# Servo ball screw slide for machining stations

**Who needs it and why**

Builders of transfer and special-purpose machines need a ready-made feed axis for a spindle head or a fixture. The product is a one-axis linear slide, fed by a ball screw and a servo motor. Its cycle is rapid approach, slow feed, rapid return.

**Volume and cost**
- 150 a year
- Factory cost: at most €3,500 with motor, without drive cabinet

**Performance**
- 250 kg on the load face, plus a 5 kN cut pressing down; cuts may be interrupted
- Rated feed thrust 6.78 kN at the screw's nut
- Rapid speed 208 mm/s
- At least 220 mm of stroke between the limit switches
- Position within 0.1 mm over the stroke
- Works level only

**Fit**
- Bed pad 560 × 250 mm, with eight M12 threads: 165 mm pitch, two rows 212 mm apart
- Load face 300 × 250 mm, 160 mm above the pad
- Beyond the pad's drive end, 40 mm is free below pad level
- At most 1,100 mm long and 370 mm wide, anywhere in the stroke
- At most 125 kg, for the station's hoist
- Supply: 220 V three-phase, 1.5 kW; oil from the machine's pump
- The builder's cycle switch needs two adjustable trip points on the operator's side. Its roller runs 48 mm outside the load face's edge, 82 mm above the pad, and pushes with up to 50 N. Its bracket needs one M10 thread at mid-length.

**Environment, safety and service**
- Behind the machine's guards, but reached by coolant and fine chips
- Emergency stop to category 1 of IEC 60204-1, through the machine's cabinet
- The moving part never strikes metal at the end of travel, even if the mains fail at full speed
- Guide play can be reset on the machine, and worn guide surfaces can be replaced

**Design reasoning**

## What the slide has to carry

- Downward: 250 kg is 2.5 kN. With the cut that makes 7.5 kN.
- Tilting: thrust at the load face acts 110 mm above the screw. 6,780 N × 0.11 m = 746 N·m, which lifts one end of the saddle.
- Jam or end stop: I limit the drive to 14 kN, about twice the rated thrust. Everything on the screw's axis must hold that.

## Decisions

**1. The screw runs between the ways, inside the base.** A screw beside a solid base is easier to reach, but it pushes off-centre. Solid iron between the walls would also add 104 × 70 × 480 mm, about 25 kg, and take the slide from 113 to 138 kg. The limit is 125. So the base is cored, and the axis lies 50 mm above the foot.

**2. The motor stands in line.** Folded back beside the base, a 130 mm motor makes 250 + 130 = 380 mm, over the 370 allowed. In line, the fixed parts are 947 mm long. The motor hangs 15 mm below the foot, in the free space beyond the pad.

**3. A 5 mm lead, driven directly.** 2,500 rpm × 5 mm gives 208 mm/s. A 6 N·m motor would give 2π × 6 N·m × 0.9 / 0.005 m = 6.79 kN, with nothing left for the drag of bearings and seals. So I take the next size in the same frame, 7.7 N·m, which leaves 1.7 N·m for them. A 10 mm lead would give half the thrust and need a reducer. The 14 kN limit takes 12.4 N·m at the screw; the coupling is rated at 60 N·m.

**4. Cost settles the measuring system.** A C7 screw may err by 0.05 mm in 300 mm, half the allowance. The motor's 2,500-line encoder resolves 0.5 µm, so I leave out a linear scale and a finer screw.

**5. Box ways with PTFE liners.** Ball-guided profile rails run more freely, but carry interrupted cuts on small rolling contacts and suffer from chips. Two liners of 300 × 50 mm spread 7.5 kN over 30,000 mm², or 0.25 MPa.

**6. One way guides, the other only carries.** Guiding across both ways' outer faces gives a length-to-width ratio of 300/190 = 1.6, which invites jamming. Guiding on the near way alone gives 300/50 = 6. The skirt bears on its outer face and a tapered gib on its inner face. At 1 in 50, moving the gib 10 mm changes the play by 0.2 mm. Keepers under the ways stop lift, with 0.03 mm of play. Between each keeper and the saddle lies a 1 mm peelable shim of 0.05 mm foils; without it, the keeper's seat would have to be ground whenever the play is reset. The saddle's skirts are cut back 1 mm for the shims, and a hole in each lets the keeper's oil through.

**7. The ways are separate C45 rails.** Ways hardened on the casting save a joint, but cannot be exchanged when worn. These rails are hardened and ground on their own and can be exchanged. Each has seven M10 screws from below, a dowel at the motor end and a diamond pin at the front. No screw breaks the running faces.

**8. The screw is held at the motor end and floats at the front.** Two 60-degree thrust bearings sit in the motor bracket. Feed reaction pushes them against a retainer with four M6 screws: 14 kN / 4 = 3.5 kN each, or 174 MPa on 20.1 mm². The front bearing can move 2 mm each way. A 30 K rise lengthens the 589 mm between supports by about 0.2 mm.

**9. The nut finds its own place under the saddle.** A ground shim sets its height. A cross key takes the thrust and leaves the holder free sideways, within the screws' 0.5 mm of play each way. In a jam the key bears on the saddle's iron over 40 × 2.5 mm, at 140 MPa.

**10. The stops act on the nut.** Stops on the saddle's ends would load the ways and the key. Instead, TPU rings round the screw stop the nut. They bear on 1,000 mm² at the rear and 880 mm² at the front, so 14 kN gives 14 and 16 MPa. The rear sleeve leans on the motor bracket, the front one on the front housing. The limit switches act 7 mm earlier, which leaves 246 mm of stroke.

**11. Only an oil hose moves.** The saddle has no electric part. Three inductive switches on the base's far wall watch a keeper. The limit switches conduct throughout the stroke, so a broken lead stops the axis. Fixed cables run to a connector box on the motor bracket. The hose rolls in a 47 mm radius loop beside the far keeper and feeds all liners and the nut.

**12. The trip dogs sit in a side T-slot.** They slide to any place along the saddle and reach down to the roller, 82 mm above the pad.

## Making 150 a year

- **Base, saddle, motor bracket:** sand-cast iron, then milled. Cutting the base from a 96 kg block would turn about 60 kg into chips, which the cost aim rules out. The bracket's motor register and bearing seat are cut in one set-up.
- **Ways:** milled C45, induction hardened, ground on four long faces.
- **Keepers, nut holder, dogs, gib lug:** milled C45. The keepers' seats are ground and the dogs' tips hardened.
- **Gib:** milled iron, its taper ground on a sine table.
- **Retainer, spacer, housing, cover, stop sleeves:** turned steel. The spacer is hardened and ground for its seal.
- **Liners:** routed PTFE, bonded, then scraped to fit.
- **Wiper plates and shim:** laser-cut S235; the shim is ground. The wiper lips are cut from nitrile sheet.
- **Keeper shims:** milled from laminated brass sheet.
- **Stop rings:** turned TPU.
- **Bought:** motor, coupling, screw with nut, bearings, seals, switches, oil fittings, connectors and fasteners.

## Building from the screw outwards

1. Pin the ways to the base and bolt them from below.
2. Join nut, holder and front stop ring on the bench. Lower them with the screw through the base's window and slotted rear wall.
3. Fit the front sleeve, housing, bearing and cover, then the rear stop, bracket, thrust bearings, retainer and locknut.
4. Gauge the holder against the ways, grind the shim and drop it over the key.
5. Lower the saddle with its gib drawn back. Each keeper goes in from the side with its shim and bolts in place.
6. Set the gib. Tighten the holder last, with the saddle at the motor end, where the thrust bearings centre the nut.
7. Add wipers, oil lines, switches, motor and dogs.

For service, the gib is reset at the saddle's rear, and the keepers come out sideways to have their shims peeled. On the far side the switch rail, lead clips and hose come off first. On the near side the dogs are first slid clear of the keeper's bolts.

## Check against the brief

- **Volume and cost:** not costed. Castings, the C7 screw and the missing scale serve the aim. Quotes must show the €3,500 before release.
- **Load:** not shown yet. A centred downward load alone gives 0.25 MPa. With full thrust at the load face, tilting puts up to 746 / 0.2 = 3.7 kN on the keepers, a mean of 0.7 MPa on the loaded half of their liners and about 1.4 MPa at the end. With 7.5 kN on the saddle as well, the way liners reach about 1 MPa at one end. The tape maker's limit must be set against these, and liner wear is to be tested with interrupted cuts.
- **Thrust:** met by the sum if the nut's preload drags less than 1.0 N·m, and to be tested. 6.78 kN at the nut takes 6 N·m, so the 7.7 N·m motor leaves 1.7 N·m for the drag of bearings and seals. I allow 0.3 N·m for the bearings and 0.2 N·m for each of the two seals, 0.7 N·m in all; the nut's maker must state its drag, and the whole is still to be measured. Guide friction comes off beyond the nut, so it lowers the thrust at the load face but not the figure asked for. Bearing and screw life are to be confirmed for the user's cycle.
- **Speed:** motor and lead give 208 mm/s. The ball nut's speed rating is to be confirmed: 32 mm × 2,500 rpm is 80,000, and some catalogues allow only 70,000, so the nut must be chosen for it.
- **Stroke:** met, 246 mm against 220.
- **Position:** to be tested. Besides the lead error, 10 K of warming moves the nut by 0.045 mm at full stroke. That is 0.095 mm in all; 30 K alone would make 0.135 mm. The screw's warming must be worked out; above 10 K the slide needs a linear scale.
- **Level working:** met; there is no holding brake.
- **Pad and load face:** met: 560 × 250 mm with eight holes at 165 and 212 mm, and 300 × 250 mm, 160 mm up.
- **Size:** met. The gib stands out in front, so the length reaches 1,007 of 1,100 mm at full stroke with the gib fully in. Width is 330 mm, without the cabinet's plugs, which must end within 69 mm of their sockets to keep to 370.
- **Space below the pad:** met, 15 of 40 mm used.
- **Mass:** 113 kg estimated, without the cover; to be weighed with it.
- **Supply and oil:** oil is met, by one hose from the pump; the 1.5 kW is not shown. The motor could give 2 kW, but its full torque is needed only at the slow feed. The drive ramps up to rapid speed in 0.2 s, which takes 3 N·m. With 1.7 N·m of drag that is 4.7 N·m × 262 rad/s = 1.23 kW at the shaft, or about 1.45 kW from the mains at 85 %. That efficiency is assumed, so the input is to be measured; a 0.3 s ramp would take 1.14 kW.
- **Trip points and switch thread:** met: the dogs' tips hang at 82 mm, 37 to 60 mm outside the load face, and the M10 thread is at mid-length. The 50 N puts 0.2 kN on an M8 screw.
- **Emergency stop:** to be tested. Rotor, screw and load hold about 78 J at full speed, which 12.4 N·m takes up in 5 mm. With the drive's delay I expect 6 mm, inside the 7 mm.
- **Mains failure:** to be tested. Dynamic braking needs about 14 mm, so the nut can reach a ring while moving, with about half of the 78 J left. The ring's squeeze and the force on the screw's axis must be worked out.
- **Chips and coolant:** missed at the screw; the rest is to be tested. Wipers guard the ways, but part of the screw lies open beyond the saddle and relies on the machine's guards, which let coolant and fine chips through. A folding or sliding cover must close the base's opening at both ends of the saddle; its room at the ends of the stroke and beside the gib and the nut's oil tube has to be worked out.
- **Resetting and replacement:** sideways play is met, at the gib. Lift play is met at the keepers' shims: each foil peeled off takes back 0.05 mm, with the slide on its bed. Replacement is met, but new ways need the slide off its bed, since their screws enter from below.

Height stays open. A spindle 100 mm above the load face nearly doubles the tilting moment, so its thrust must be reduced; how high yours stands I still have to ask.

The model that follows still has the open screw. That holds up its release, because it leaves one of your needs unmet.

design.py (build123d, millimetres) builds the pieces and their assembly, and ends with product, the parts list, where each made piece names the folder of its shop programs. Its other words: bodies: what moves as one, the first standing still; joins: how the copies of a body hold; joints: a tree, each at 0 in the pose drawn; flexible: thin and springy; stops: copies that meet at the end of a range; couples: gears, screws, belts and cables; cables: drawn only; order: each copy with the way it comes from, and how far; show: about six seconds of the product at work; stands: false if it is held, hung or bolted down; mounted: what a wall, door or bench holds; carries: the load of its use; yearly: how many are made in a year; spec: the ratings, loads, sizes and flows of such a product; drives: what moves each axis; tools: tool points with their payload; unit: two parts of one bought reducer or screw; tolerances: datums, sizes and fits that matter, by piece. Part 1 of 2:

FILE: design.py
"""BS250 servo slide: an iron saddle on hardened box ways, fed by a 32 x 5 ball screw from an in-line servo motor."""

from math import cos, pi, radians, sin

from build123d import *


# Metric screws
PITCH = {3: 0.5, 4: 0.7, 5: 0.8, 6: 1, 8: 1.25, 10: 1.5}
TAP_DRILL = {3: 2.5, 4: 3.3, 5: 4.2, 6: 5, 8: 6.8, 10: 8.5}
CLEARANCE = {3: 3.4, 4: 4.5, 5: 5.5, 6: 6.6, 8: 9, 10: 11, 12: 13.5}
COUNTERBORE = {8: 14, 10: 18, 12: 20}
CAP_HEAD = {3: (5.5, 2.5), 4: (7, 3), 5: (8.5, 4), 6: (10, 5), 8: (13, 6), 10: (16, 8)}  # ISO 4762: head, key
HEX_HEAD = {8: (13, 5.3), 10: (16, 6.4)}  # ISO 4017: across flats, height
SINK_D = 9  # ISO 10642 M4
LEAD_IN = 0.5
PILOT_PLAY = 0.04  # off the diameter of a spigot

# Base: x runs from its motor end, z from its foot
BASE_L, BASE_W, FLANGE_T = 560, 250, 28
RELIEF_W, RELIEF_H = 114, 3
WALL_Y, LEDGE_Z, AXIS_Z = 75, 92, 50
END_WALL, LIP_Y, LIP_T, CHANNEL_Y = 30, 37, 9, 52
FLOOR_Z, CAST_R = 13, 3
RIB_T, RIB_R, RIB_Z, RIB_SILL = 20, 46, 54, 3.5
WINDOW_Y, WINDOW_L, SLOT_W = 43, 90, 36  # nut and screw are lowered in here
FOOT_PITCH, FOOT_Y, FOOT_SINK = 165, 106, 13
FOOT_HOLES = [(BASE_L / 2 + k * FOOT_PITCH, side * FOOT_Y) for side in (-1, 1) for k in (-1.5, -0.5, 0.5, 1.5)]
DRAIN_D, DRAINS = 8, [(BASE_L * k / 8, 0) for k in (1, 3, 5, 7)]
SIDE_TAP = (10, 20)

WAY_IN, WAY_OUT, WAY_LOW, WAY_TOP, WAY_EDGE = 45, 95, 95, 120, 1
WAY_Y = (WAY_IN + WAY_OUT) / 2
WAY_FIX_Y, WAY_SINK, WAY_TAP = 64, 17, (10, 15)
WAY_SKIN = 2  # hardened; the threads begin below it
WAY_XS, WAY_DOWEL_XS = [80 * k for k in range(-3, 4)], (-200, 200)  # from the middle
WAY_HOLES, WAY_DOWELS = ([(BASE_L / 2 + x, side * WAY_FIX_Y) for side in (-1, 1) for x in xs] for xs in (WAY_XS, WAY_DOWEL_XS))
DIAMOND_D, DIAMOND_L, DIAMOND_SPAN = 7.99, 13, (6.4, 11.2)  # a way's front pin has a relieved g6 head, whose two lands bear across the way only
SEAT_PIN_ZONE, WAY_PIN_ZONE = 0.05, 0.02  # position of the pins' holes: reamed in the base, jig ground in a way

# Saddle: x runs from its middle, z from its underside
SADDLE_L, SADDLE_W, TABLE_Z = 300, 250, 160
BACK_TRAVEL = 10
OVERRUN = 7  # from limit switch to buffer; the drive stops from full speed in 6
SADDLE_X = BACK_TRAVEL + SADDLE_L / 2
FORE_TRAVEL = BASE_L - SADDLE_L - BACK_TRAVEL
LINER_T = 1.5  # with its epoxy, as scraped to the ways after bonding
WAY_PLAY = 0.03  # set by the gib, and by peeling a keeper's shim or scraping its liner
SADDLE_Z = WAY_LOW - LINER_T - WAY_PLAY
SADDLE_H = TABLE_Z - SADDLE_Z
ROOF = WAY_TOP + LINER_T - SADDLE_Z
SKIRT_Y, TONGUE_Y = WAY_OUT + LINER_T, WAY_IN - LINER_T
T_SLOT_Z, T_NECK, T_LIP, T_WIDE, T_DEEP = 131, 10, 9, 17, 17  # DIN 650, size 10
KEEPER_W, KEEPER_T, KEEPER_Y, KEEPER_TAP = 48, 33, 111, (10, 21)
KEEPER_XS = [60 * k for k in range(-2, 3)]  # hexagon bolts, which a spanner reaches from the side, over the flange
KEEPER_SHIM_T = 1  # peelable, 0.05 a foil; the skirts are cut back by it
STRIP_W = KEEPER_W - (SADDLE_W / 2 - WAY_OUT)
STRIP_Y, STRIP_Z = WAY_OUT - STRIP_W / 2, (WAY_LOW + WAY_TOP) / 2  # middle of a keeper's liner, and of the skirt's
HOLDER_HOLES, HOLDER_SINK = [(28 * i, 23 * j) for i in (-1, 1) for j in (-1, 1)], 13

# Tapered gib on the near way's inner face. Its thickness includes its liner.
GIB_FORE, GIB_BACK, GIB_TIP, GIB_TAPER = 90, 19, 7, 1 / 50
GIB_L = GIB_BACK + SADDLE_L + GIB_FORE
GIB_SHELF, GIB_H, GIB_LIFT = 6, 20.4, 0.1  # it passes under the way liner's edge as it takes up wear
GIB_Y, GIB_Z = WAY_PLAY + LINER_T - WAY_IN, SADDLE_Z + GIB_SHELF + GIB_H / 2
GIB_MID = -37  # the line of its screws and its oil hole
LUG_T, LUG_H, LUG_YS = 12, 20, (-44, -6)
LUG_FIX, GIB_TAP = [(GIB_MID, -5), (GIB_MID, 5)], (5, 10)
ADJUSTER_Y, ADJUSTER_TAP = -16, (8, 30)  # 10 each way sets the play by 0.2; one nut locks the lug under the bolt's head, one the bolt to the saddle

# Wipers
WIPER_OUT, WIPER_TOP, WIPER_LOW, WIPER_HOOK = 111, 135, 74, 80
NEAR_WIPER_IN, FAR_WIPER_IN = 35, 29
WIPER_NOTCH = (SADDLE_W / 2 - T_DEEP + 1, T_SLOT_Z - T_WIDE / 2 - 0.5)  # lets the T-nuts in and out
WIPER_LIP_T, WIPER_PLATE_T, LIP_PRESS, PLATE_GAP = 2, 4, 0.15, 3
WIPER_HOLES, WIPER_TAP = [(52, 129), (88, 129), (104.5, 104)], (4, 12)

# Trip dogs, for the cycle switch that the machine's builder sets under them
DOG_XS = (-116, 4)
DOG_T, DOG_OUT, DOG_ARM, DOG_LEG, DOG_DROP, DOG_R, DOG_EDGE = 22, 60, 24, 23, 49, 6, 1.5
DOG_TONGUE, DOG_TONGUE_H, DOG_SINK = T_NECK - 0.2, 1.5, 9

# Ball nut, DIN 69051 form B, and its holder: z runs along the screw from the nut's flange
SCREW_D, LEAD = 32, 5
NUT_D, NUT_L, NUT_FLANGE_D, NUT_FLANGE_T, NUT_FLAT, NUT_PCD = 50, 102, 80, 12, 31, 65
NUT_HOLES = [(NUT_PCD / 2 * cos(radians(a)), NUT_PCD / 2 * sin(radians(a))) for a in (-45, 0, 45, 135, 180, 225)]
NUT_TAP, HOLDER_TAP = (8, 16), (10, 15)
HOLDER_D, HOLDER_W, HOLDER_R, HOLDER_L, BOSS_L, ARCH_D, ARCH_LOW = 82, 68, 11, 100, 45, 66, 16
SHIM_T = 4
HOLDER_TOP = SADDLE_Z - SHIM_T - AXIS_Z
RING_T, RING_BORE = 15, NUT_D + 0.5
HOLDER_BACK = BOSS_L + RING_T  # from the flange to the saddle's middle

# A cross key takes the thrust from holder to saddle, and lets the nut find the screw's axis sideways
HOLDER_KEY, KEY_X = (16, 56, 10), -46  # DIN 6885 A: width, length, height
KEY_SEAT, SHIM_WINDOW = (HOLDER_KEY[2] - SHIM_T) / 2, (HOLDER_KEY[1] + 0.3, HOLDER_KEY[0] + 0.3)
KEYWAY_W, KEYWAY_L, KEYWAY_DEEP = HOLDER_KEY[0] + 0.04, HOLDER_KEY[1] + 4, KEY_SEAT + 0.3  # in the saddle

# Rear stop: a ring round the screw meets the nut's flange, and its sleeve bears on the motor bracket
BUFFER_D, BUFFER_BORE, BUFFER_L, BUFFER_CUP, BUFFER_PLAY = 50, 35, 20, 2, 0.2
BUFFER_X = SADDLE_L / 2 - HOLDER_BACK - NUT_FLANGE_T - BUFFER_L
REAR_SLEEVE_D, REAR_PASS, REAR_SEAT_D, REAR_HEAD = 54, 55, 58, 10
REAR_SEAT = REAR_HEAD + 0.1

# Motor: 130 frame, with a 110 spigot and four holes on a 145 circle
MOTOR_W, MOTOR_L, MOTOR_FLANGE, MOTOR_FLAT, MOTOR_FLUTE = 130, 138, 12, 42, 9
MOTOR_SEAMS, SEAM_W = (-129, -22), 0.6  # between the frame and its end bells
FIN_SPAN, FIN_GAP, FIN_DEEP, FIN_YS = (-118, -33), 3, 4, [side * (21.5 + 5 * k) for side in (-1, 1) for k in range(4)]
MOTOR_SPIGOT, MOTOR_SPIGOT_L, MOTOR_PCD, MOTOR_TAP = 110, 5, 145, (8, 20)
MOTOR_SHAFT, MOTOR_SHAFT_L, MOTOR_KEY, MOTOR_KEY_Z = 22, 57, (6, 40), 32
ENCODER_D, ENCODER_L = 80, 49
SOCKET_BOX, SOCKET_BOX_H, PLUG_L, SOCKET_L = 44, 22, 19, 11
POWER_PLUG = (-90, 93, 34, 22)  # along the motor, seat from the axis, plug, socket's thread
ENCODER_PLUG = (-163, 72, 26, 17)
ROTOR_D, ROTOR_SPAN = 66, (-113, -25)

# Motor bracket: x is measured from the base's end, negative toward the motor, z from the screw's axis
BRACKET_L, PLATE_T, PLATE_EDGE, PLATE_BORE, REGISTER_L = 160, 28, 4, 90, 6
PLATE_HEEL = WALL_Y - MOTOR_W / 2  # chamfer of its lower corners
BRACKET_TOP, BRACKET_LOW = LEDGE_Z - AXIS_Z, RELIEF_H - AXIS_Z
POCKET_Y, BEARING_WALL = 46, 46
POCKET_R = 8  # the pocket's corners take the cutter's round
BRACKET_HOLES, BRACKET_TAP = [(28 * i, 28 * j) for i in (-1, 1) for j in (-1, 1)], (10, 22)
DOWEL_D, DOWEL_PRESS, DOWEL_SLIP, DOWEL_L, DOWEL_HOLE, DOWELS = 8, 7.98, 8.03, 24, 13, [(-60, 0), (60, 0)]

# Screw supports
BEARING_D, JOURNAL_D, THRUST_W, FRONT_W = 47, 20, 15, 14
LAND_D, FRONT_LAND_D = 28, 25  # the shoulders that a 20TAC47 and a 6204 ask
SEAL_D, SEAL_W, SEAL_SEAT, SEAL_LIP = 38, 7, 8, 31
THRUST_X = -11  # the bracket's shoulder
THRUST_BACK = THRUST_X - 2 * THRUST_W
RETAINER_D, RETAINER_FLAT, RETAINER_T, RETAINER_SPIGOT, RETAINER_PCD, RETAINER_TAP = 78, 60, 10, 5.3, 62, (6, 12)
SPACER_L, SPACER_BORE, LOCKNUT_D, LOCKNUT_L = 17, JOURNAL_D + 0.03, 34, 14
LOCKNUT_X = THRUST_BACK - SPACER_L
THREAD_SPAN = (-74, -55)  # M20 x 1
STUB_D, STUB_X, STUB_KEY, STUB_KEY_X = 16, -100, (5, 18), -88
TRACK_SPAN = (35, 500)
FRONT_X, CIRCLIP_D, CIRCLIP_T, SCREW_END = 556, 19, 1.2, 575  # DIN 471, 20 x 1.2
FLOAT = 2

# Disc coupling. The motor's shaft ends inside the disc pack, 3 short of the screw.
COUPLING_X, COUPLING_D, HUB_D, HUB_CORNER = -140, 68, 44, 58
HUB_LS, DISC_FLANGES, DISC_GAP = (24, 19), (10, 5), 6  # the motor's side, the screw's

# Front cap and stop sleeve
HOUSING_D, HOUSING_T, HOUSING_PCD, HOUSING_TAP = 100, 20, 82, (8, 17)
PILOT_D, PILOT_L, HOUSING_BORE = 66, 12, 36
COVER_D, COVER_T, COVER_PCD, COVER_EDGE, COVER_TAP, CAP_SINK = 82, 20, 62, 1, (8, 12), 9
COVER_SPIGOT = BASE_L + HOUSING_T - FRONT_X - FRONT_W - FLOAT
COVER_HOLLOW, COVER_HOLLOW_L = 38, 12
SLEEVE_D, SLEEVE_X = 62, SADDLE_X + FORE_TRAVEL
SLEEVE_BORE, SLEEVE_HEAD, SLEEVE_PRESS, SLEEVE_PASS = 50, 12, 0.08, 63
SLEEVE_MOUTH, SLEEVE_MOUTH_L = NUT_D + 1, 45  # the nut's body runs in here
SLEEVE_SEAT = PILOT_L + SLEEVE_HEAD + 0.3  # the sleeve bears on the housing's spigot, and the housing on the base
SLEEVE_L = BASE_L - PILOT_L - SLEEVE_X

# Oil supply. One line runs along the saddle's rear face, and a metering fitting stands in each port
OIL_Z, OIL_X, OIL_TAP, OIL_DRILL_L, OIL_D, DUCT_D, DUCT_Y = 143, -130, (6, 9), 24, 4, 5, 102
OIL_YS = (-DUCT_Y, -WAY_Y, GIB_MID, WAY_Y, DUCT_Y)  # skirt and near keeper, near way, gib, far way, far keeper
OIL_SLANT = 25  # of the holes that lead from a duct to the skirt's and the keepers' liners
GIB_PORT = GIB_BACK + SADDLE_L / 2 + OIL_X  # from the gib's thick end
TROUGH_L, TROUGH_DEEP = 20, 3  # it stays under its duct wherever the gib is set
GROOVE_W, GROOVE_DEEP, GROOVE_SWING, STRIP_SWING, GROOVE_STEP = 3, 0.7, 17, 4.5, 20
TUBE_Y, TUBE_Z, TUBE_SLOT, TUBE_SLOT_L = 16, 99, 11, 75
MANIFOLD_W, MANIFOLD_T, MANIFOLD_SPAN, MANIFOLD_ZS, MANIFOLD_TAP = 24, 12, (119, 148), (124, 134), (5, 11)
BANJO_D, FITTING_D, FITTING_L, NUT_PORT_Z = 10, 7, 8, 35

# The oil hose rolls in an upright loop beside the far keeper, between two blocks
HOSE_D, HOSE_L, HOSE_BLOCK_L, HOSE_BLOCK_H, HOSE_BLOCK_T, HOSE_TAP = 8, 330, 30, 22, 16, (4, 11)
HOSE_HOLES = [(-8, 10), (8, 10)]  # along the slide and down, from the ports' axis
HOSE_FIXED, HOSE_MOVING = (165, 20), (-92, 114)  # x on the base and on the saddle, and height

# Switches on the far wall. They sense the keeper's ends, and are set by sliding them along a rail
SWITCH_L, SWITCH_H, SWITCH_T, SWITCH_GAP, SWITCH_HOLES = 28, 16, 10, 1, (-10, 10)
SWITCH_Z = SADDLE_Z - KEEPER_T - SWITCH_GAP - SWITCH_H / 2
SWITCH_XS = (BASE_L - SADDLE_L - OVERRUN, SADDLE_L + OVERRUN)  # front limit, rear limit
HOME_X = BACK_TRAVEL + 6
RAIL_L, RAIL_T, RAIL_LIP, RAIL_BACK, RAIL_SLOT, RAIL_ROOM = 470, 9, 2, 2.5, 5, 11
RAIL_XS, RAIL_TAP = [RAIL_L / 2 + 160 * k for k in (-1, 0, 1)], (4, 10)

# Wiring. The connector box stands on the motor bracket's far side, behind the saddle's travel
BOX_X, BOX_Z, BOX_L, BOX_H, BOX_T, BOX_HOLES, BOX_TAP = -90, 30, 130, 44, 30, [(-59, -16), (59, 16)], (4, 12)
BOX_SOCKETS = [(-42, 23, 4), (3, 23, 17), (42, 12, 5)]  # place, thread, pins
MOTOR_LEADS = [(9, 40, 20), (7, 20, 15)]  # diameter, height and distance from the wall: power, encoder
SWITCH_LEADS, HOME_LEAD = [(3, 33, 5), (3, 33, 12)], (3, 47, RAIL_T + SWITCH_T / 2)
CLIP_XS, CLIP_Z, CLIP_SPAN, CLIP_T, CLIP_TAP = (100, 180), 39, (29, 43), 16, (4, 11)
EARTH_X, EARTH_Z, EARTH_TAP, TAG_T, TAG_L, WASHER_T = -55, 74, (6, 13), 1, 16, 0.7  # on a patch kept bare of paint
EARTH_D, EARTH_OUT, GROMMET_L = 3, 3.5, 8

# Tapped holes from the far side, as (x, y, z, thread)
BASE_TAPS = [
    *[(x, WALL_Y, SWITCH_Z, RAIL_TAP) for x in RAIL_XS],
    *[(x, WALL_Y, CLIP_Z, CLIP_TAP) for x in CLIP_XS],
    *[(HOSE_FIXED[0] + x, BASE_W / 2, HOSE_FIXED[1] - down, HOSE_TAP) for x, down in HOSE_HOLES],
]
SADDLE_TAPS = [(HOSE_MOVING[0] + x, SADDLE_W / 2, HOSE_MOVING[1] - down - SADDLE_Z, HOSE_TAP) for x, down in HOSE_HOLES]
BRACKET_TAPS = [*[(BOX_X + x, WALL_Y, BOX_Z - down - AXIS_Z, BOX_TAP) for x, down in BOX_HOLES], (EARTH_X, WALL_Y, EARTH_Z - AXIS_Z, EARTH_TAP)]

UP = (Align.CENTER, Align.CENTER, Align.MIN)
DOWN = (Align.CENTER, Align.CENTER, Align.MAX)


def four_on(pcd, start=0):
    """Four places on a bolt circle."""
    return [(pcd / 2 * cos(radians(start + 90 * k)), pcd / 2 * sin(radians(start + 90 * k))) for k in range(4)]


def drill_depth(size, depth):
    """How deep the tap drill's full diameter goes for a blind thread."""
    return depth + 2 * PITCH[size]


def gib_thickness(x):
    """At x from the saddle's middle."""
    return GIB_TIP + (SADDLE_L / 2 + GIB_FORE - x) * GIB_TAPER


def gib_seat_y(x):
    return -WAY_IN + WAY_PLAY + gib_thickness(x)


def facing(normal, origin):
    """A face's plane. Its x is the piece's y on an end face, and else the piece's x."""
    return Plane(origin, x_dir=(0, 1, 0) if normal[0] else (1, 0, 0), z_dir=normal)


def on_face(normal, points):
    return Locations(*[facing(normal, p).location for p in points])


def bore(d, depth):
    Cylinder(d / 2, depth, align=DOWN, mode=Mode.SUBTRACT)


def chamfered_bore(d, depth):
    bore(d, depth)
    Cone(d / 2 - LEAD_IN, d / 2 + LEAD_IN, 2 * LEAD_IN, align=DOWN, mode=Mode.SUBTRACT)


def tapped(size, depth):
    bore(size, depth)
    bore(TAP_DRILL[size], drill_depth(size, depth))


def counterbored(size, sink, depth):
    bore(COUNTERBORE[size], sink)
    bore(CLEARANCE[size], depth)


def countersunk():
    CounterSinkHole(CLEARANCE[4] / 2, SINK_D / 2, counter_sink_angle=90)


def far_taps(taps):
    for x, y, z, tap in taps:
        with on_face((0, 1, 0), [(x, y, z)]):
            tapped(*tap)


def slanted(mouth, way, depth):
    """An oil hole as (start, way, depth), started just clear of its face."""
    return tuple(Vector(mouth) - Vector(way) * OIL_D / 2), way, depth + OIL_D / 2


def oil_holes(holes):
    for start, way, depth in holes:
        with on_face(tuple(-Vector(way)), [start]):
            bore(OIL_D, depth)
            with Locations((0, 0, -depth)):  # the drill's point
                Cone(0, OIL_D / 2, 0.3 * OIL_D, align=DOWN, mode=Mode.SUBTRACT)


def turned(profile):
    """Revolves (diameter, z) corners about z."""
    with BuildSketch(Plane.XZ) as section:
        with BuildLine():
            Polyline([(d / 2, z) for d, z in profile], close=True)
        make_face()
    revolve(section.sketch, Axis.Z)


def both_sides(half):
    return half + [(-y, z) for y, z in reversed(half)]


def outline(corners):
    with BuildSketch(mode=Mode.PRIVATE) as shape:
        with BuildLine():
            Polyline(corners, close=True)
        make_face()
    return shape.sketch


# ---------------------------------------------------------------- the fixed link


def make_channel(top=WAY_LOW):
    """The cored room of the base, with its opening carried up to top."""
    inner_l, roof = BASE_L - 2 * END_WALL, LEDGE_Z - LIP_T
    bay_l = (inner_l - RIB_T) / 2
    with BuildPart() as room:
        with Locations((BASE_L / 2, 0, FLOOR_Z)), GridLocations(bay_l + RIB_T, 0, 2, 1):
            Box(bay_l, 2 * CHANNEL_Y, roof - FLOOR_Z, align=UP)
        fillet(room.edges(), CAST_R)
        with BuildSketch(Plane.YZ.offset(BASE_L / 2)) as gap:  # the nut passes through the cross rib
            with Locations((0, RIB_Z)):
                Circle(RIB_R)
                Rectangle(2 * RIB_R, roof - RIB_Z, align=UP[1:])
            with Locations((0, FLOOR_Z + RIB_SILL)):
                Rectangle(2 * CHANNEL_Y, roof - FLOOR_Z - 2 * RIB_SILL, align=UP[1:], mode=Mode.INTERSECT)
            fillet(gap.vertices().group_by(Axis.Y)[-1], CAST_R)
        extrude(amount=RIB_T, both=True)
        with BuildSketch(Plane.XY.offset(RIB_Z)):
            with Locations((BASE_L / 2, 0)):
                RectangleRounded(inner_l, 2 * LIP_Y, CAST_R)
            with Locations((END_WALL + WINDOW_L / 2, 0)):
                RectangleRounded(WINDOW_L, 2 * WINDOW_Y, CAST_R)
        extrude(amount=top - RIB_Z)
    return room.part


def make_base():
    half = [(RELIEF_W / 2, RELIEF_H), (RELIEF_W / 2, 0), (BASE_W / 2, 0), (BASE_W / 2, FLANGE_T), (WALL_Y, FLANGE_T), (WALL_Y, WAY_LOW), (WAY_IN, WAY_LOW), (WAY_IN, LEDGE_Z)]
    channel = make_channel()
    with BuildPart() as base:
        with BuildSketch(Plane.YZ):
            add(outline(both_sides(half)))
        extrude(amount=BASE_L)
        add(channel, mode=Mode.SUBTRACT)
        with BuildSketch(Plane.YZ):
            with Locations((0, AXIS_Z)):
                Circle(REAR_PASS / 2)
                Rectangle(SLOT_W, LEDGE_Z - AXIS_Z, align=UP[1:])
        extrude(amount=END_WALL + CAST_R, mode=Mode.SUBTRACT)
        with on_face((-1, 0, 0), [(0, 0, AXIS_Z)]):
            chamfered_bore(REAR_SEAT_D, REAR_SEAT)
        with on_face((0, 0, -1), [(x, y, 0) for x, y in WAY_HOLES]):
            counterbored(WAY_TAP[0], WAY_SINK, WAY_LOW)
        with Locations([(x, y, WAY_LOW) for x, y in WAY_DOWELS]):
            bore(DOWEL_PRESS, DOWEL_HOLE)
        with Locations([(x, y, FLANGE_T) for x, y in FOOT_HOLES]):
            counterbored(12, FOOT_SINK, FLANGE_T)
        with Locations([(x, y, FLOOR_Z) for x, y in DRAINS]):
            bore(DRAIN_D, FLOOR_Z)
        for side in (-1, 1):
            with on_face((0, side, 0), [(BASE_L / 2, side * BASE_W / 2, FLANGE_T / 2)]):
                tapped(*SIDE_TAP)
        far_taps(BASE_TAPS)
        with on_face((-1, 0, 0), [(0, y, AXIS_Z + z) for y, z in BRACKET_HOLES]):
            tapped(*BRACKET_TAP)
        with on_face((-1, 0, 0), [(0, y, AXIS_Z + z) for y, z in DOWELS]):
            bore(DOWEL_PRESS, DOWEL_HOLE)
        with on_face((1, 0, 0), [(BASE_L, 0, AXIS_Z)]):
            bore(SLEEVE_PASS, END_WALL)
            chamfered_bore(PILOT_D, SLEEVE_SEAT)
            with Locations(four_on(HOUSING_PCD, 45)):
                tapped(*HOUSING_TAP)
    return base.part


def make_way():
    """The screws stand on y = 0, and z = 0 bears on the base. Its ends are chamfered all round, for the wipers that run off them."""
    width, height, middle = WAY_OUT - WAY_IN, WAY_TOP - WAY_LOW, WAY_Y - WAY_FIX_Y
    with BuildPart() as way:
        with BuildSketch(Plane.YZ) as section:
            with Locations((middle, 0)):
                Rectangle(width, height, align=UP[1:])
            chamfer(section.vertices().group_by(Axis.Y)[-1], WAY_EDGE)
        extrude(amount=BASE_L / 2, both=True)
        with BuildSketch() as plan:
            with Locations((0, middle)):
                Rectangle(BASE_L, width)
            chamfer(plan.vertices(), WAY_EDGE)
        extrude(amount=height, mode=Mode.INTERSECT)
        with BuildSketch(Plane.XZ) as side:
            Rectangle(BASE_L, height, align=UP[1:])
            chamfer(side.vertices(), WAY_EDGE)
        extrude(amount=width, both=True, mode=Mode.INTERSECT)
        with on_face((0, 0, -1), [(x, 0, 0) for x in WAY_XS]):
            bore(CLEARANCE[10], WAY_SKIN)
            tapped(*WAY_TAP)
        with on_face((0, 0, -1), [(x, 0, 0) for x in WAY_DOWEL_XS]):
            bore(DOWEL_SLIP, DOWEL_HOLE)
    return way.part


def make_motor_bracket():
    pocket_l = BRACKET_L - PLATE_T - BEARING_WALL
    with BuildPart() as bracket:
        with Locations((-BRACKET_L / 2, 0, BRACKET_LOW)):
            Box(BRACKET_L, 2 * WALL_Y, BRACKET_TOP - BRACKET_LOW, align=UP)
        with BuildSketch(Plane.YZ.offset(-BRACKET_L)) as plate:
            Rectangle(MOTOR_W, MOTOR_W)
            chamfer(plate.vertices().group_by(Axis.Y)[-1], PLATE_EDGE)
            Rectangle(2 * WALL_Y, MOTOR_W / 2, align=DOWN[1:])
            chamfer(plate.vertices().group_by(Axis.Y)[0], PLATE_HEEL)
        extrude(amount=PLATE_T)
        with BuildSketch():
            with Locations((-BEARING_WALL - pocket_l / 2, 0)):
                RectangleRounded(pocket_l, 2 * POCKET_Y, POCKET_R)
        extrude(amount=MOTOR_W, both=True, mode=Mode.SUBTRACT)
        with on_face((-1, 0, 0), [(-BRACKET_L, 0, 0)]):
            chamfered_bore(MOTOR_SPIGOT, REGISTER_L)
            bore(PLATE_BORE, PLATE_T + POCKET_R)
            with Locations(four_on(MOTOR_PCD, 45)):
                tapped(*MOTOR_TAP)
        with on_face((-1, 0, 0), [(-BEARING_WALL, 0, 0)]):
            chamfered_bore(BEARING_D, BEARING_WALL + THRUST_X)
            bore(SEAL_D, BEARING_WALL + THRUST_X + SEAL_SEAT)
            bore(SEAL_LIP, BEARING_WALL)
            with Locations(four_on(RETAINER_PCD)):
                tapped(*RETAINER_TAP)
        with on_face((1, 0, 0), [(0, 0, 0)]):
            with Locations(BRACKET_HOLES):
                bore(CLEARANCE[10], BEARING_WALL)
            with Locations(DOWELS):
                bore(DOWEL_SLIP, DOWEL_HOLE)
        far_taps(BRACKET_TAPS)
    return bracket.part


def make_retainer():
    """z = 0 bears on the outer ring of the thrust pair."""
    pilot, top = BEARING_D - PILOT_PLAY, RETAINER_SPIGOT + RETAINER_T
    with BuildPart() as retainer:
        turned([(SEAL_D + 2 * LEAD_IN, 0), (pilot - 2 * LEAD_IN, 0), (pilot, LEAD_IN), (pilot, RETAINER_SPIGOT), (RETAINER_D, RETAINER_SPIGOT),
                (RETAINER_D, top), (SEAL_LIP, top), (SEAL_LIP, SEAL_SEAT), (SEAL_D, SEAL_SEAT), (SEAL_D, LEAD_IN)])
        Box(RETAINER_FLAT, RETAINER_FLAT, top, rotation=(0, 0, 45), align=UP, mode=Mode.INTERSECT)
        with Locations([(x, y, top) for x, y in four_on(RETAINER_PCD)]):
            bore(CLEARANCE[6], RETAINER_T)
    return retainer.part


def make_stop_sleeve():
    """z = 0 is the end that the buffer ring meets."""
    head, neck = PILOT_D + SLEEVE_PRESS, SLEEVE_L - SLEEVE_HEAD
    with BuildPart() as sleeve:
        turned([(SLEEVE_MOUTH, 0), (SLEEVE_D - 2 * LEAD_IN, 0), (SLEEVE_D, LEAD_IN), (SLEEVE_D, neck), (head - 2 * LEAD_IN, neck),
                (head, neck + LEAD_IN), (head, SLEEVE_L), (SLEEVE_BORE, SLEEVE_L), (SLEEVE_BORE, SLEEVE_MOUTH_L + LEAD_IN), (SLEEVE_MOUTH, SLEEVE_MOUTH_L)])
    return sleeve.part


def make_buffer_sleeve():
    """z = 0 bears on the motor bracket, which shuts its head in the base's seat."""
    head, cup, end = REAR_SEAT_D - BUFFER_PLAY, BUFFER_D + BUFFER_PLAY, BUFFER_X + BUFFER_CUP
    with BuildPart() as sleeve:
        turned([(BUFFER_BORE, 0), (head, 0), (head, REAR_HEAD - LEAD_IN), (head - 2 * LEAD_IN, REAR_HEAD), (REAR_SLEEVE_D, REAR_HEAD), (REAR_SLEEVE_D, end - LEAD_IN),
                (REAR_SLEEVE_D - 2 * LEAD_IN, end), (cup, end), (cup, BUFFER_X), (BUFFER_BORE, BUFFER_X)])
    return sleeve.part


def make_rear_buffer():
    with BuildPart() as ring:
        Cylinder(BUFFER_D / 2, BUFFER_L, align=UP)
        Hole(BUFFER_BORE / 2)
    return ring.part


def make_front_housing():
    """z = 0 bears on the base."""
    pilot, floor = PILOT_D - PILOT_PLAY, FRONT_X - FLOAT - BASE_L
    with BuildPart() as housing:
        turned([(HOUSING_BORE, -PILOT_L), (pilot - 2 * LEAD_IN, -PILOT_L), (pilot, LEAD_IN - PILOT_L), (pilot, 0), (HOUSING_D, 0), (HOUSING_D, HOUSING_T),
                (BEARING_D + 2 * LEAD_IN, HOUSING_T), (BEARING_D, HOUSING_T - LEAD_IN), (BEARING_D, floor), (HOUSING_BORE, floor)])
        split(bisect_by=Plane.XZ.offset(AXIS_Z - LEDGE_Z), keep=Keep.TOP)  # level with the ledge
        with Locations((0, 0, HOUSING_T)):
            with Locations(four_on(HOUSING_PCD, 45)):
                counterbored(8, CAP_SINK, HOUSING_T)
            with Locations(four_on(COVER_PCD)):
                tapped(*COVER_TAP)
    return housing.part


def make_front_cover():
    """z = 0 bears on the housing."""
    pilot, floor = BEARING_D - PILOT_PLAY, COVER_HOLLOW_L - COVER_SPIGOT
    with BuildPart() as cover:
        turned([(0, floor), (COVER_HOLLOW, floor), (COVER_HOLLOW, -COVER_SPIGOT), (pilot - 2 * LEAD_IN, -COVER_SPIGOT), (pilot, LEAD_IN - COVER_SPIGOT),
                (pilot, 0), (COVER_D, 0), (COVER_D, COVER_T - COVER_EDGE), (COVER_D - 2 * COVER_EDGE, COVER_T), (0, COVER_T)])
        with Locations([(x, y, COVER_T) for x, y in four_on(COVER_PCD)]):
            counterbored(8, CAP_SINK, COVER_T)
    return cover.part


def make_spacer_sleeve():
    end = LAND_D - 2 * LEAD_IN
    with BuildPart() as sleeve:
        turned([(SPACER_BORE, 0), (end, 0), (LAND_D, LEAD_IN), (LAND_D, SPACER_L - LEAD_IN), (end, SPACER_L), (SPACER_BORE, SPACER_L)])
    return sleeve.part


# ---------------------------------------------------------------- the moving link


def skirt_oil_holes():
    """From the near skirt's liner to its duct, drilled past the tongue."""
    a = radians(OIL_SLANT)
    return [slanted((OIL_X, -SKIRT_Y, STRIP_Z - SADDLE_Z), (0, -cos(a), sin(a)), (DUCT_Y - SKIRT_Y) / cos(a))]


def make_saddle():
    end, slot_z = SADDLE_L / 2, T_SLOT_Z - SADDLE_Z
    with BuildPart() as saddle:
        with BuildSketch(Plane.YZ):
            Rectangle(SADDLE_W, SADDLE_H, align=UP[1:])
            with GridLocations(2 * WAY_Y, 0, 2, 1):
                Rectangle(SKIRT_Y - TONGUE_Y, ROOF, align=UP[1:], mode=Mode.SUBTRACT)
            with GridLocations(SADDLE_W / 2 + SKIRT_Y, 0, 2, 1):  # seats of the keepers' shims
                Rectangle(SADDLE_W / 2 - SKIRT_Y, KEEPER_SHIM_T, align=UP[1:], mode=Mode.SUBTRACT)
            with Locations((0, slot_z)):
                with GridLocations(SADDLE_W - T_LIP, 0, 2, 1):
                    Rectangle(T_LIP, T_NECK, mode=Mode.SUBTRACT)
                with GridLocations(SADDLE_W - T_LIP - T_DEEP, 0, 2, 1):
                    Rectangle(T_DEEP - T_LIP, T_WIDE, mode=Mode.SUBTRACT)
        extrude(amount=end, both=True)
        with BuildSketch(Plane.XY.offset(GIB_SHELF)):
            add(outline([(-end, -WAY_Y), (end, -WAY_Y), (end, gib_seat_y(end)), (-end, gib_seat_y(-end))]))
        extrude(amount=GIB_H + GIB_LIFT, mode=Mode.SUBTRACT)
        with BuildSketch():  # the nut's oil tube lies in here
            with Locations((-end, TUBE_Y)):
                SlotCenterToCenter(2 * TUBE_SLOT_L, TUBE_SLOT)
        extrude(amount=TUBE_SLOT, mode=Mode.SUBTRACT)
        with BuildSketch():
            with Locations((KEY_X, 0)):
                SlotOverall(KEYWAY_L, KEYWAY_W, rotation=90)
        extrude(amount=KEYWAY_DEEP, mode=Mode.SUBTRACT)
        with Locations([(x, y, SADDLE_H) for x, y in HOLDER_HOLES]):
            counterbored(10, HOLDER_SINK, SADDLE_H)
        with on_face((0, 0, -1), [(x, side * KEEPER_Y, 0) for x in KEEPER_XS for side in (-1, 1)]):
            tapped(*KEEPER_TAP)
        for way in (-1, 1):
            with on_face((way, 0, 0), [(way * end, side * y, z - SADDLE_Z) for y, z in WIPER_HOLES for side in (-1, 1)]):
                tapped(*WIPER_TAP)
        with on_face((-1, 0, 0), [(-end, ADJUSTER_Y, GIB_Z - SADDLE_Z)]):
            tapped(*ADJUSTER_TAP)
        with on_face((-1, 0, 0), [(-end, TUBE_Y, z - SADDLE_Z) for z in MANIFOLD_ZS]):
            tapped(*MANIFOLD_TAP)
        with on_face((-1, 0, 0), [(-end, y, OIL_Z - SADDLE_Z) for y in OIL_YS]):
            bore(*OIL_TAP)
            bore(DUCT_D, OIL_DRILL_L)
        with on_face((0, 0, -1), [(OIL_X, y, 0) for y in OIL_YS]):
            bore(DUCT_D, OIL_Z - SADDLE_Z)
        oil_holes(skirt_oil_holes())
        far_taps(SADDLE_TAPS)
    return saddle.part


def keeper_oil_holes():
    """Two holes meet in a V, from the saddle's duct to the liner. There is a pair at each end, so that a keeper fits either side."""
    a = radians(OIL_SLANT)
    depth = (DUCT_Y - STRIP_Y) / 2 / sin(a) + 1
    return [slanted((x, y - KEEPER_Y, 0), (0, lean * sin(a), -cos(a)), depth) for x in (OIL_X, -OIL_X) for y, lean in ((DUCT_Y, -1), (STRIP_Y, 1))]


def make_keeper():
    """The screws stand on y = 0, and z = 0 bears on the keeper's shim."""
    with BuildPart() as keeper:
        with Locations((0, SADDLE_W / 2 - KEEPER_Y - KEEPER_W / 2)):
            Box(SADDLE_L, KEEPER_W, KEEPER_T, align=DOWN)
        with Locations([(x, 0) for x in KEEPER_XS]):
            bore(CLEARANCE[10], KEEPER_T)
        oil_holes(keeper_oil_holes())
    return keeper.part


def make_keeper_shim():
    """The screws stand on y = 0, and z = 0 bears on the keeper. It has an oil hole at each end, so that it fits either side."""
    with BuildPart() as shim:
        with Locations((0, (SADDLE_W / 2 + SKIRT_Y) / 2 - KEEPER_Y)):
            Box(SADDLE_L, SADDLE_W / 2 - SKIRT_Y, KEEPER_SHIM_T, align=UP)
        with Locations([(x, 0, KEEPER_SHIM_T) for x in KEEPER_XS]):
            bore(CLEARANCE[10], KEEPER_SHIM_T)
        with Locations([(x, DUCT_Y - KEEPER_Y, KEEPER_SHIM_T) for x in (OIL_X, -OIL_X)]):
            bore(DUCT_D, KEEPER_SHIM_T)
    return shim.part


def oil_groove(swing):
    """The zigzag's corners. It crosses the oil hole, and stops short of the saddle's ends."""
    count = round(-2 * OIL_X / GROOVE_STEP) + 2
    return [(OIL_X + (k - 0.5) * GROOVE_STEP, swing * (-1) ** k) for k in range(count)]


def liner(width, swing, back=0, fore=0):
    """x runs from the saddle's middle, and back and fore stand out past its ends. z = 0 is bonded, the grooved face runs on the way."""
    corners = oil_groove(swing)
    with BuildPart() as tape:
        with Locations(((fore - back) / 2, 0)):
            Box(back + SADDLE_L + fore, width, LINER_T, align=UP)
        with BuildSketch(Plane.XY.offset(LINER_T)):
            for a, b in zip(corners, corners[1:]):
                SlotCenterPoint((Vector(a) + Vector(b)) / 2, b, GROOVE_W)
        extrude(amount=-GROOVE_DEEP, mode=Mode.SUBTRACT)
        with Locations((OIL_X, 0, LINER_T)):
            bore(OIL_D, LINER_T)
    return tape.part


def make_way_liner():
    return liner(WAY_OUT - WAY_IN, GROOVE_SWING)


def make_strip_liner():
    return liner(STRIP_W, STRIP_SWING)


def make_gib_liner():
    return liner(GIB_H, STRIP_SWING, GIB_BACK, GIB_FORE)


def make_gib():
    """x runs from the thick end, and y = 0 carries the liner. Oil comes down into the trough, and on through two holes to the liner's groove."""
    tip, middle = GIB_TIP - LINER_T, GIB_MID - GIB_Y
    with BuildPart() as gib:
        with BuildSketch():
            add(outline([(0, 0), (GIB_L, 0), (GIB_L, tip), (0, tip + GIB_L * GIB_TAPER)]))
        extrude(amount=GIB_H / 2, both=True)
        with on_face((-1, 0, 0), [(0, y - GIB_Y, z) for y, z in LUG_FIX]):
            tapped(*GIB_TAP)
        with BuildSketch(Plane.XY.offset(GIB_H / 2)):
            with Locations((GIB_PORT, middle)):
                SlotOverall(TROUGH_L, DUCT_D)
        extrude(amount=-TROUGH_DEEP, mode=Mode.SUBTRACT)
        with Locations((GIB_PORT, middle, GIB_H / 2)):
            bore(DUCT_D, (GIB_H + DUCT_D) / 2)
        with on_face((0, -1, 0), [(GIB_PORT, 0, 0)]):
            bore(OIL_D, middle)
    return gib.part


def make_gib_lug():
    """x is the slide's y, and z = 0 bears on the gib's end."""
    with BuildPart() as lug:
        with Locations((sum(LUG_YS) / 2, 0)):
            Box(LUG_YS[1] - LUG_YS[0], LUG_H, LUG_T, align=UP)
        with Locations((0, 0, LUG_T)):
            with Locations(LUG_FIX):
                bore(CLEARANCE[5], LUG_T)
            with Locations((ADJUSTER_Y, 0)):
                bore(CLEARANCE[8], LUG_T)
    return lug.part


def wiper_outline(near, gap):
    """Corners (y, z) of a wiper that stands gap off its way. The near one runs straight on over the gib's top."""
    notch_y, notch_z = WIPER_NOTCH
    outer = [(notch_y, WIPER_TOP), WIPER_NOTCH, (WIPER_OUT, notch_z), (WIPER_OUT, WIPER_LOW), (WIPER_HOOK, WIPER_LOW), (WIPER_HOOK, WAY_LOW - gap),
             (WAY_OUT + gap, WAY_LOW - gap), (WAY_OUT + gap, WAY_TOP + gap)]
    if near:
        return outer + [(NEAR_WIPER_IN, WAY_TOP + gap), (NEAR_WIPER_IN, WIPER_TOP)]
    foot = WAY_LOW - LINER_T
    return outer + [(WAY_IN - gap, WAY_TOP + gap), (WAY_IN - gap, foot), (FAR_WIPER_IN, foot), (FAR_WIPER_IN, WIPER_TOP)]


def wiper_flat(points, hand):
    """From the slide's (y, z) to the wiper's own x and y, about the middle of the way's top."""
    return [(hand * (y - WAY_Y), z - WAY_TOP) for y, z in points]


def make_wiper_lip(near):
    with BuildPart() as lip:
        with BuildSketch():
            add(outline(wiper_flat(wiper_outline(near, -LIP_PRESS), 1)))
            with Locations(wiper_flat(WIPER_HOLES, 1)):
                Circle(CLEARANCE[4] / 2, mode=Mode.SUBTRACT)
        extrude(amount=WIPER_LIP_T, dir=(0, 0, 1))
    return lip.part


def make_wiper_plate(near, hand):
    with BuildPart() as plate:
        with BuildSketch():
            add(outline(wiper_flat(wiper_outline(near, PLATE_GAP), hand)))
        extrude(amount=WIPER_PLATE_T, dir=(0, 0, 1))
        with Locations([(x, y, WIPER_PLATE_T) for x, y in wiper_flat(WIPER_HOLES, hand)]):
            countersunk()
    return plate.part


def make_dog():
    """z runs out from the saddle's side along the screw, and the cam hangs toward -y."""
    with BuildPart() as dog:
        with BuildSketch() as arm:
            Rectangle(DOG_T, DOG_ARM)
            fillet(arm.vertices().group_by(Axis.Y)[-1], DOG_R)
        extrude(amount=DOG_OUT)
        with BuildSketch(Plane.XY.offset(DOG_OUT)):
            Rectangle(DOG_T, DOG_DROP - DOG_T / 2, align=DOWN[1:])
            with Locations((0, DOG_T / 2 - DOG_DROP)):
                Circle(DOG_T / 2)
        extrude(amount=-DOG_LEG)
        chamfer(dog.faces().sort_by(Axis.Z)[-1].edges(), DOG_EDGE)
        Box(DOG_T, DOG_TONGUE, DOG_TONGUE_H, align=DOWN)
        with Locations((0, 0, DOG_OUT)):
            counterbored(8, DOG_SINK, DOG_OUT + DOG_TONGUE_H)
    return dog.part


def holder_boss():
    with BuildSketch(mode=Mode.PRIVATE) as boss:
        Circle(HOLDER_D / 2)
        Rectangle(HOLDER_W, HOLDER_TOP, align=UP[1:])
        with Locations((0, -NUT_FLAT)):
            Rectangle(HOLDER_D, NUT_FLAT + HOLDER_TOP, align=UP[1:], mode=Mode.INTERSECT)
        fillet(boss.vertices().filter_by_position(Axis.Y, ARCH_LOW, HOLDER_TOP - 5), HOLDER_R)
    return boss.sketch


def holder_pad():
    """It arches over the stop sleeve."""
    with BuildSketch(mode=Mode.PRIVATE) as pad:
        with Locations((0, ARCH_LOW)):
            Rectangle(HOLDER_W, HOLDER_TOP - ARCH_LOW, align=UP[1:])
        Circle(ARCH_D / 2, mode=Mode.SUBTRACT)
    return pad.sketch


def make_nut_holder():
    """z = 0 bears on the nut's flange, and y is up."""
    with BuildPart() as holder:
        extrude(holder_boss(), BOSS_L)
        extrude(Plane.XY.offset(BOSS_L) * holder_pad(), HOLDER_L - BOSS_L)
        with on_face((0, 0, -1), [(0, 0, 0)]):
            chamfered_bore(NUT_D, BOSS_L)
            with Locations(NUT_HOLES):
                tapped(*NUT_TAP)
        for x, y in HOLDER_HOLES:
            with on_face((0, 1, 0), [(y, HOLDER_TOP, HOLDER_BACK + x)]):
                tapped(*HOLDER_TAP) if x < 0 else bore(10, HOLDER_TOP)
        with BuildSketch(facing((0, 1, 0), (0, HOLDER_TOP, HOLDER_BACK + KEY_X))):
            SlotOverall(HOLDER_KEY[1], HOLDER_KEY[0])
        extrude(amount=-KEY_SEAT, mode=Mode.SUBTRACT)
    return holder.part


def make_shim():
    """Ground to bring the nut onto the screw's axis, and dropped over the key. Its origin lies under the saddle's middle."""
    with BuildPart() as shim:
        with Locations((HOLDER_L / 2 - HOLDER_BACK, 0)):
            Box(HOLDER_L, HOLDER_W, SHIM_T, align=UP)
        with Locations([(x, y, SHIM_T) for x, y in HOLDER_HOLES]):
            bore(CLEARANCE[10], SHIM_T)
        with BuildSketch():
            with Locations((KEY_X, 0)):
                SlotOverall(*SHIM_WINDOW, rotation=90)
        extrude(amount=SHIM_T, mode=Mode.SUBTRACT)
    return shim.part


def make_buffer_ring():
    with BuildPart() as ring:
        Cylinder(SLEEVE_D / 2, RING_T, align=UP)
        Hole(RING_BORE / 2)
    return ring.part


# ---------------------------------------------------------------- bought units


def keyseat(shaft_d, key, z):
    """DIN 6885 A, on the shaft's +y side."""
    width, length = key
    with BuildSketch(facing((0, 1, 0), (0, shaft_d / 2 - 0.6 * width, z))) as seat:
        SlotOverall(length, width, rotation=90)
    extrude(seat.sketch, amount=width, mode=Mode.SUBTRACT)


def make_key(width, length, height=None):
    with BuildPart() as key:
        with BuildSketch():
            SlotOverall(length, width)
        extrude(amount=height or width)
        chamfer(key.faces().sort_by(Axis.Z)[-1].edges(), width / 32)
    return key.part


def socket(d, length, pins):
    """A round, keyed receptacle, from its mouth inward."""
    Cylinder(d / 2, length, align=DOWN)
    bore(d - 3.5, length - 2)
    with Locations((0, 0, 2 - length)):
        with PolarLocations(d / 2 - 4, pins, 45):
            Cylinder(min(d / pins / 5, 1) + 0.1, length - 4, align=UP)
        with Locations((0, d / 2 - 1.75)):
            Box(1.5, 1.5, length - 3, align=UP)


def make_plug(d, thread, lead_d):
    """An angled plug. z = 0 is its mouth, and its cable leaves along +x."""
    with BuildPart() as plug:
        Cylinder(d / 2, PLUG_L, align=UP)
        chamfer(plug.edges().sort_by(Axis.Z)[-1], 1)
        with on_face((1, 0, 0), [(0, 0, PLUG_L / 2)]):
            Cylinder(lead_d / 2 + 3, d, align=UP)
        with Locations((0, 0, SOCKET_L + 1)):
            bore(thread, SOCKET_L + 1)
    return plug.part

def make_motor_stator():
    """z = 0 is the flange's face, x the side with the sockets."""
    half, notch = MOTOR_W / 2, MOTOR_W - 2 * MOTOR_FLAT
    flute = (MOTOR_FLAT + MOTOR_FLUTE) / cos(radians(45)) - MOTOR_FLUTE  # the floor of a corner, from the axis
    with BuildPart() as motor:
        with BuildSketch():
            RectangleRounded(MOTOR_W, MOTOR_W, 8)
        extrude(amount=-MOTOR_FLANGE)
        with BuildSketch(Plane.XY.offset(-MOTOR_L)) as frame:
            Rectangle(MOTOR_W, MOTOR_W)
            with GridLocations(MOTOR_W, MOTOR_W, 2, 2):
                RectangleRounded(notch, notch, MOTOR_FLUTE, mode=Mode.SUBTRACT)
            fillet([v for v in frame.vertices() if max(abs(v.X), abs(v.Y)) > half - 0.1], 3)
        extrude(amount=MOTOR_L - MOTOR_FLANGE)
        with BuildSketch(*[Plane.XZ.rotated((0, 0, turn)).offset(y) for turn in range(0, 360, 90) for y in FIN_YS]):  # cooling grooves, which run out at the seams
            add(outline([(half, MOTOR_SEAMS[0]), (half, MOTOR_SEAMS[1]), (half - FIN_DEEP, FIN_SPAN[1]), (half - FIN_DEEP, FIN_SPAN[0])]))
        extrude(amount=FIN_GAP / 2, both=True, mode=Mode.SUBTRACT)
        with BuildSketch(Plane.XY.offset(FIN_SPAN[0])):  # a rib between two grooves in each corner
            with PolarLocations(flute, 4, 45), GridLocations(0, 2 * FIN_GAP, 1, 2):
                Rectangle(2 * FIN_DEEP, FIN_GAP)
        extrude(amount=FIN_SPAN[1] - FIN_SPAN[0], mode=Mode.SUBTRACT)
        with BuildSketch(*[Plane.XY.offset(z) for z in MOTOR_SEAMS]):
            add(frame.sketch_local)
            offset(amount=-SEAM_W, mode=Mode.SUBTRACT)
        extrude(amount=SEAM_W / 2, both=True, mode=Mode.SUBTRACT)
        Cylinder(MOTOR_SPIGOT / 2 - PILOT_PLAY / 2, MOTOR_SPIGOT_L, align=UP)
        with Locations((0, 0, -MOTOR_L)):
            Cylinder(ENCODER_D / 2, ENCODER_L, align=DOWN)
        fillet(motor.edges().sort_by(Axis.Z)[0], 3)
        for (z, seat, _, d), pins in ((POWER_PLUG, 4), (ENCODER_PLUG, 17)):
            with on_face((1, 0, 0), [(seat, 0, z)]):
                Box(SOCKET_BOX, SOCKET_BOX, SOCKET_BOX_H, align=DOWN)
                with Locations((0, 0, -SOCKET_BOX_H)):  # the box's foot
                    Box(SOCKET_BOX + 2, SOCKET_BOX + 2, SOCKET_BOX_H, align=DOWN)
                with Locations((0, 0, SOCKET_L)):
                    socket(d, SOCKET_L, pins)
        with Locations(four_on(MOTOR_PCD, 45)):
            bore(CLEARANCE[8], MOTOR_FLANGE)
        with Locations((0, 0, MOTOR_SPIGOT_L)):
            bore(MOTOR_SHAFT + 0.1, MOTOR_SPIGOT_L + MOTOR_L + 0.1)
        with Locations((0, 0, ROTOR_SPAN[1] + 0.5)):
            bore(ROTOR_D + 1, ROTOR_SPAN[1] - ROTOR_SPAN[0] + 1)
    return motor.part


def make_motor_rotor():
    low, high = ROTOR_SPAN
    with BuildPart() as rotor:
        turned([(0, -MOTOR_L), (MOTOR_SHAFT, -MOTOR_L), (MOTOR_SHAFT, low), (ROTOR_D, low), (ROTOR_D, high), (MOTOR_SHAFT, high),
                (MOTOR_SHAFT, MOTOR_SHAFT_L - 1), (MOTOR_SHAFT - 2, MOTOR_SHAFT_L), (0, MOTOR_SHAFT_L)])
        keyseat(MOTOR_SHAFT, MOTOR_KEY, MOTOR_KEY_Z)
    return rotor.part


def make_coupling():
    """z runs from the motor's hub to the screw's."""
    (motor_hub, screw_hub), (motor_flange, screw_flange) = HUB_LS, DISC_FLANGES
    pack = motor_hub + motor_flange
    length = pack + DISC_GAP + screw_flange + screw_hub
    with BuildPart() as coupling:
        Cylinder(HUB_D / 2, motor_hub, align=UP)
        for z, thickness in ((motor_hub, motor_flange), (pack + DISC_GAP, screw_flange)):
            with Locations((0, 0, z)):
                Cylinder(COUPLING_D / 2, thickness, align=UP)
        with Locations((0, 0, pack + DISC_GAP / 2)):
            Cylinder(COUPLING_D / 2 - 1, 1.5)  # disc pack
            with PolarLocations(COUPLING_D / 2 - 7, 6):
                Cylinder(5, DISC_GAP)
        for z, start in ((motor_hub, 30), (length - screw_hub + 4, 90)):  # the pack's bolt heads
            with Locations((0, 0, z)), PolarLocations(COUPLING_D / 2 - 6, 3, start + 45):
                Cylinder(4, 4, align=DOWN)
        with BuildSketch(Plane.XY.offset(length)):
            Rectangle(HUB_D, HUB_D, rotation=45)
            Circle(HUB_CORNER / 2, mode=Mode.INTERSECT)
        extrude(amount=-screw_hub)
        for z, way, d, (key, _), hub, reach in ((0, 1, MOTOR_SHAFT, MOTOR_KEY, motor_hub, pack + DISC_GAP), (length, -1, STUB_D, STUB_KEY, screw_hub, screw_hub + screw_flange)):
            with BuildSketch(Plane.XY.offset(z)):
                Circle(d / 2)
                Rectangle(key, d / 2 + key / 2, align=UP[1:])
            extrude(amount=way * reach, mode=Mode.SUBTRACT)
            with Locations((0, 0, z + way * (hub - 5) / 2)):  # clamp slit and its screw's socket
                Box(HUB_CORNER, 1.5, hub - 5, align=(Align.MIN, Align.CENTER, Align.CENTER), mode=Mode.SUBTRACT)
                with on_face((0, 1, 0), [(d / 2 + 5, HUB_CORNER / 2, 0)]):
                    bore(9, HUB_CORNER / 2 - 11)
    return coupling.part


def make_ball_screw():
    """z is the slide's x."""
    clip = FRONT_X + FRONT_W
    with BuildPart() as screw:
        turned([(0, STUB_X), (STUB_D - 1, STUB_X), (STUB_D, STUB_X + LEAD_IN), (STUB_D, THREAD_SPAN[0]), (JOURNAL_D - 2, THREAD_SPAN[0]), (JOURNAL_D, THREAD_SPAN[0] + 1),
                (JOURNAL_D, THRUST_X), (LAND_D - 1, THRUST_X), (LAND_D, THRUST_X + LEAD_IN), (LAND_D, TRACK_SPAN[0]), (SCREW_D, TRACK_SPAN[0] + 2),
                (SCREW_D, TRACK_SPAN[1] - 2), (FRONT_LAND_D, TRACK_SPAN[1]), (FRONT_LAND_D, FRONT_X), (JOURNAL_D, FRONT_X), (JOURNAL_D, clip), (CIRCLIP_D, clip),
                (CIRCLIP_D, clip + CIRCLIP_T + 0.1), (JOURNAL_D, clip + CIRCLIP_T + 0.1), (JOURNAL_D, SCREW_END - 1), (JOURNAL_D - 2, SCREW_END), (0, SCREW_END)])
        keyseat(STUB_D, STUB_KEY, STUB_KEY_X)
    return screw.part


def make_ball_nut():
    """z = 0 is the flange's seat."""
    body = NUT_L - NUT_FLANGE_T
    with BuildPart() as nut:
        with BuildSketch():
            Circle(NUT_FLANGE_D / 2)
            Rectangle(NUT_FLANGE_D, 2 * NUT_FLAT, mode=Mode.INTERSECT)
            with Locations(NUT_HOLES):
                Circle(CLEARANCE[8] / 2, mode=Mode.SUBTRACT)
        extrude(amount=-NUT_FLANGE_T)
        d = NUT_D - PILOT_PLAY
        turned([(0, 0), (d, 0), (d, 38), (d - 1, 38), (d - 1, 44), (d, 44), (d, body - 1), (d - 2, body), (0, body)])  # two halves and their preload spacer
        with Locations((TUBE_Y, NUT_PORT_Z - 0.5, -NUT_FLANGE_T / 2)):  # oil elbow
            Box(FITTING_D + 1, FITTING_D + 2, FITTING_D + 1)
            with Locations((0, 0.5)):
                Cylinder(FITTING_D / 2, FITTING_L, align=DOWN)
        Hole(SCREW_D / 2 + 0.05)
    return nut.part


def make_inner_ring(width, outside):
    with BuildPart() as ring:
        Cylinder(outside / 2, width, align=UP)
        Hole(JOURNAL_D / 2)
    return ring.part


def make_outer_ring(width, inside):
    """With its balls and seals, which stand back from the faces."""
    land = BEARING_D - 8
    with BuildPart() as ring:
        turned([(inside + 0.1, 0.3), (land, 0.3), (land, 0), (BEARING_D, 0), (BEARING_D, width), (land, width), (land, width - 0.3), (inside + 0.1, width - 0.3)])
    return ring.part


def make_shaft_seal():
    """The lip opens toward +z."""
    with BuildPart() as seal:
        turned([(LAND_D + 2, 0), (SEAL_D, 0), (SEAL_D, SEAL_W), (SEAL_D - 3, SEAL_W), (SEAL_D - 3, 1.5), (LAND_D + 4, 1.5), (LAND_D + 3, SEAL_W - 1), (LAND_D + 1, SEAL_W - 1), (LAND_D, SEAL_W - 2)])
    return seal.part


def make_locknut():
    with BuildPart() as nut:
        Cylinder(LOCKNUT_D / 2, LOCKNUT_L, align=UP)
        Hole(JOURNAL_D / 2)
        with PolarLocations(LOCKNUT_D / 2, 4):
            Box(4, 5, LOCKNUT_L, align=UP, mode=Mode.SUBTRACT)
        with Locations((0, 0, LOCKNUT_L / 2)), PolarLocations(LOCKNUT_D / 2, 2, 45):  # sockets of its locking screws
            Cylinder(2, 5, rotation=(0, 90, 0), mode=Mode.SUBTRACT)
    return nut.part


def make_circlip():
    with BuildPart() as clip:
        with BuildSketch():
            with Locations((0, -0.6)):
                Circle(CIRCLIP_D / 2 + 2)
            with Locations((0, CIRCLIP_D / 2 + 1.5)):
                RectangleRounded(10, 5, 1.5)
                with GridLocations(5.5, 0, 2, 1):
                    Circle(1, mode=Mode.SUBTRACT)
                Rectangle(1.5, 8, mode=Mode.SUBTRACT)
            Circle(CIRCLIP_D / 2, mode=Mode.SUBTRACT)
        extrude(amount=CIRCLIP_T)
    return clip.part


def make_t_nut():
    """DIN 508 M8 x 10. z = 0 bears under the slot's lips."""
    with BuildPart() as nut:
        Box(15, 15, 6, align=DOWN)
        Box(15, T_NECK - 0.3, 6, align=UP)
        Hole(4)
    return nut.part


def make_distributor():
    """x is the slide's y from the nut's tube, y runs down from the oil line, and z = 0 bears on the saddle. The line runs through it, and its lower outlet meters the nut's oil."""
    low, high = MANIFOLD_SPAN
    with BuildPart() as block:
        with Locations((0, OIL_Z - (low + high) / 2)):
            Box(MANIFOLD_W, high - low, MANIFOLD_T, align=UP)
        with Locations((0, 0, MANIFOLD_T / 2)):
            Cylinder(FITTING_D / 2, MANIFOLD_W + 2 * FITTING_L, rotation=(0, 90, 0))
        with on_face((0, 1, 0), [(0, OIL_Z - low, MANIFOLD_T / 2)]):
            Cylinder(FITTING_D / 2, FITTING_L, align=UP)
        with Locations([(0, OIL_Z - z, MANIFOLD_T) for z in MANIFOLD_ZS]):
            bore(CLEARANCE[5], MANIFOLD_T)
    return block.part


def make_banjo(arms):
    """A tube leaves along x on each side in arms. Its hollow bolt holds the metering jet."""
    with BuildPart() as banjo:
        with BuildSketch(Plane.XY.offset(MANIFOLD_T - 2)):
            RegularPolygon(4, 6, major_radius=False)
        extrude(amount=2)
        Cylinder(BANJO_D / 2, MANIFOLD_T - 2, align=UP)
        Cylinder(3, 6, align=DOWN)
        for side in arms:
            with on_face((side, 0, 0), [(0, 0, MANIFOLD_T / 2)]):
                Cylinder(FITTING_D / 2, BANJO_D / 2 + FITTING_L, align=UP)
        with Locations((0, 0, MANIFOLD_T / 2)):
            bore(2.5, MANIFOLD_T)
    return banjo.part
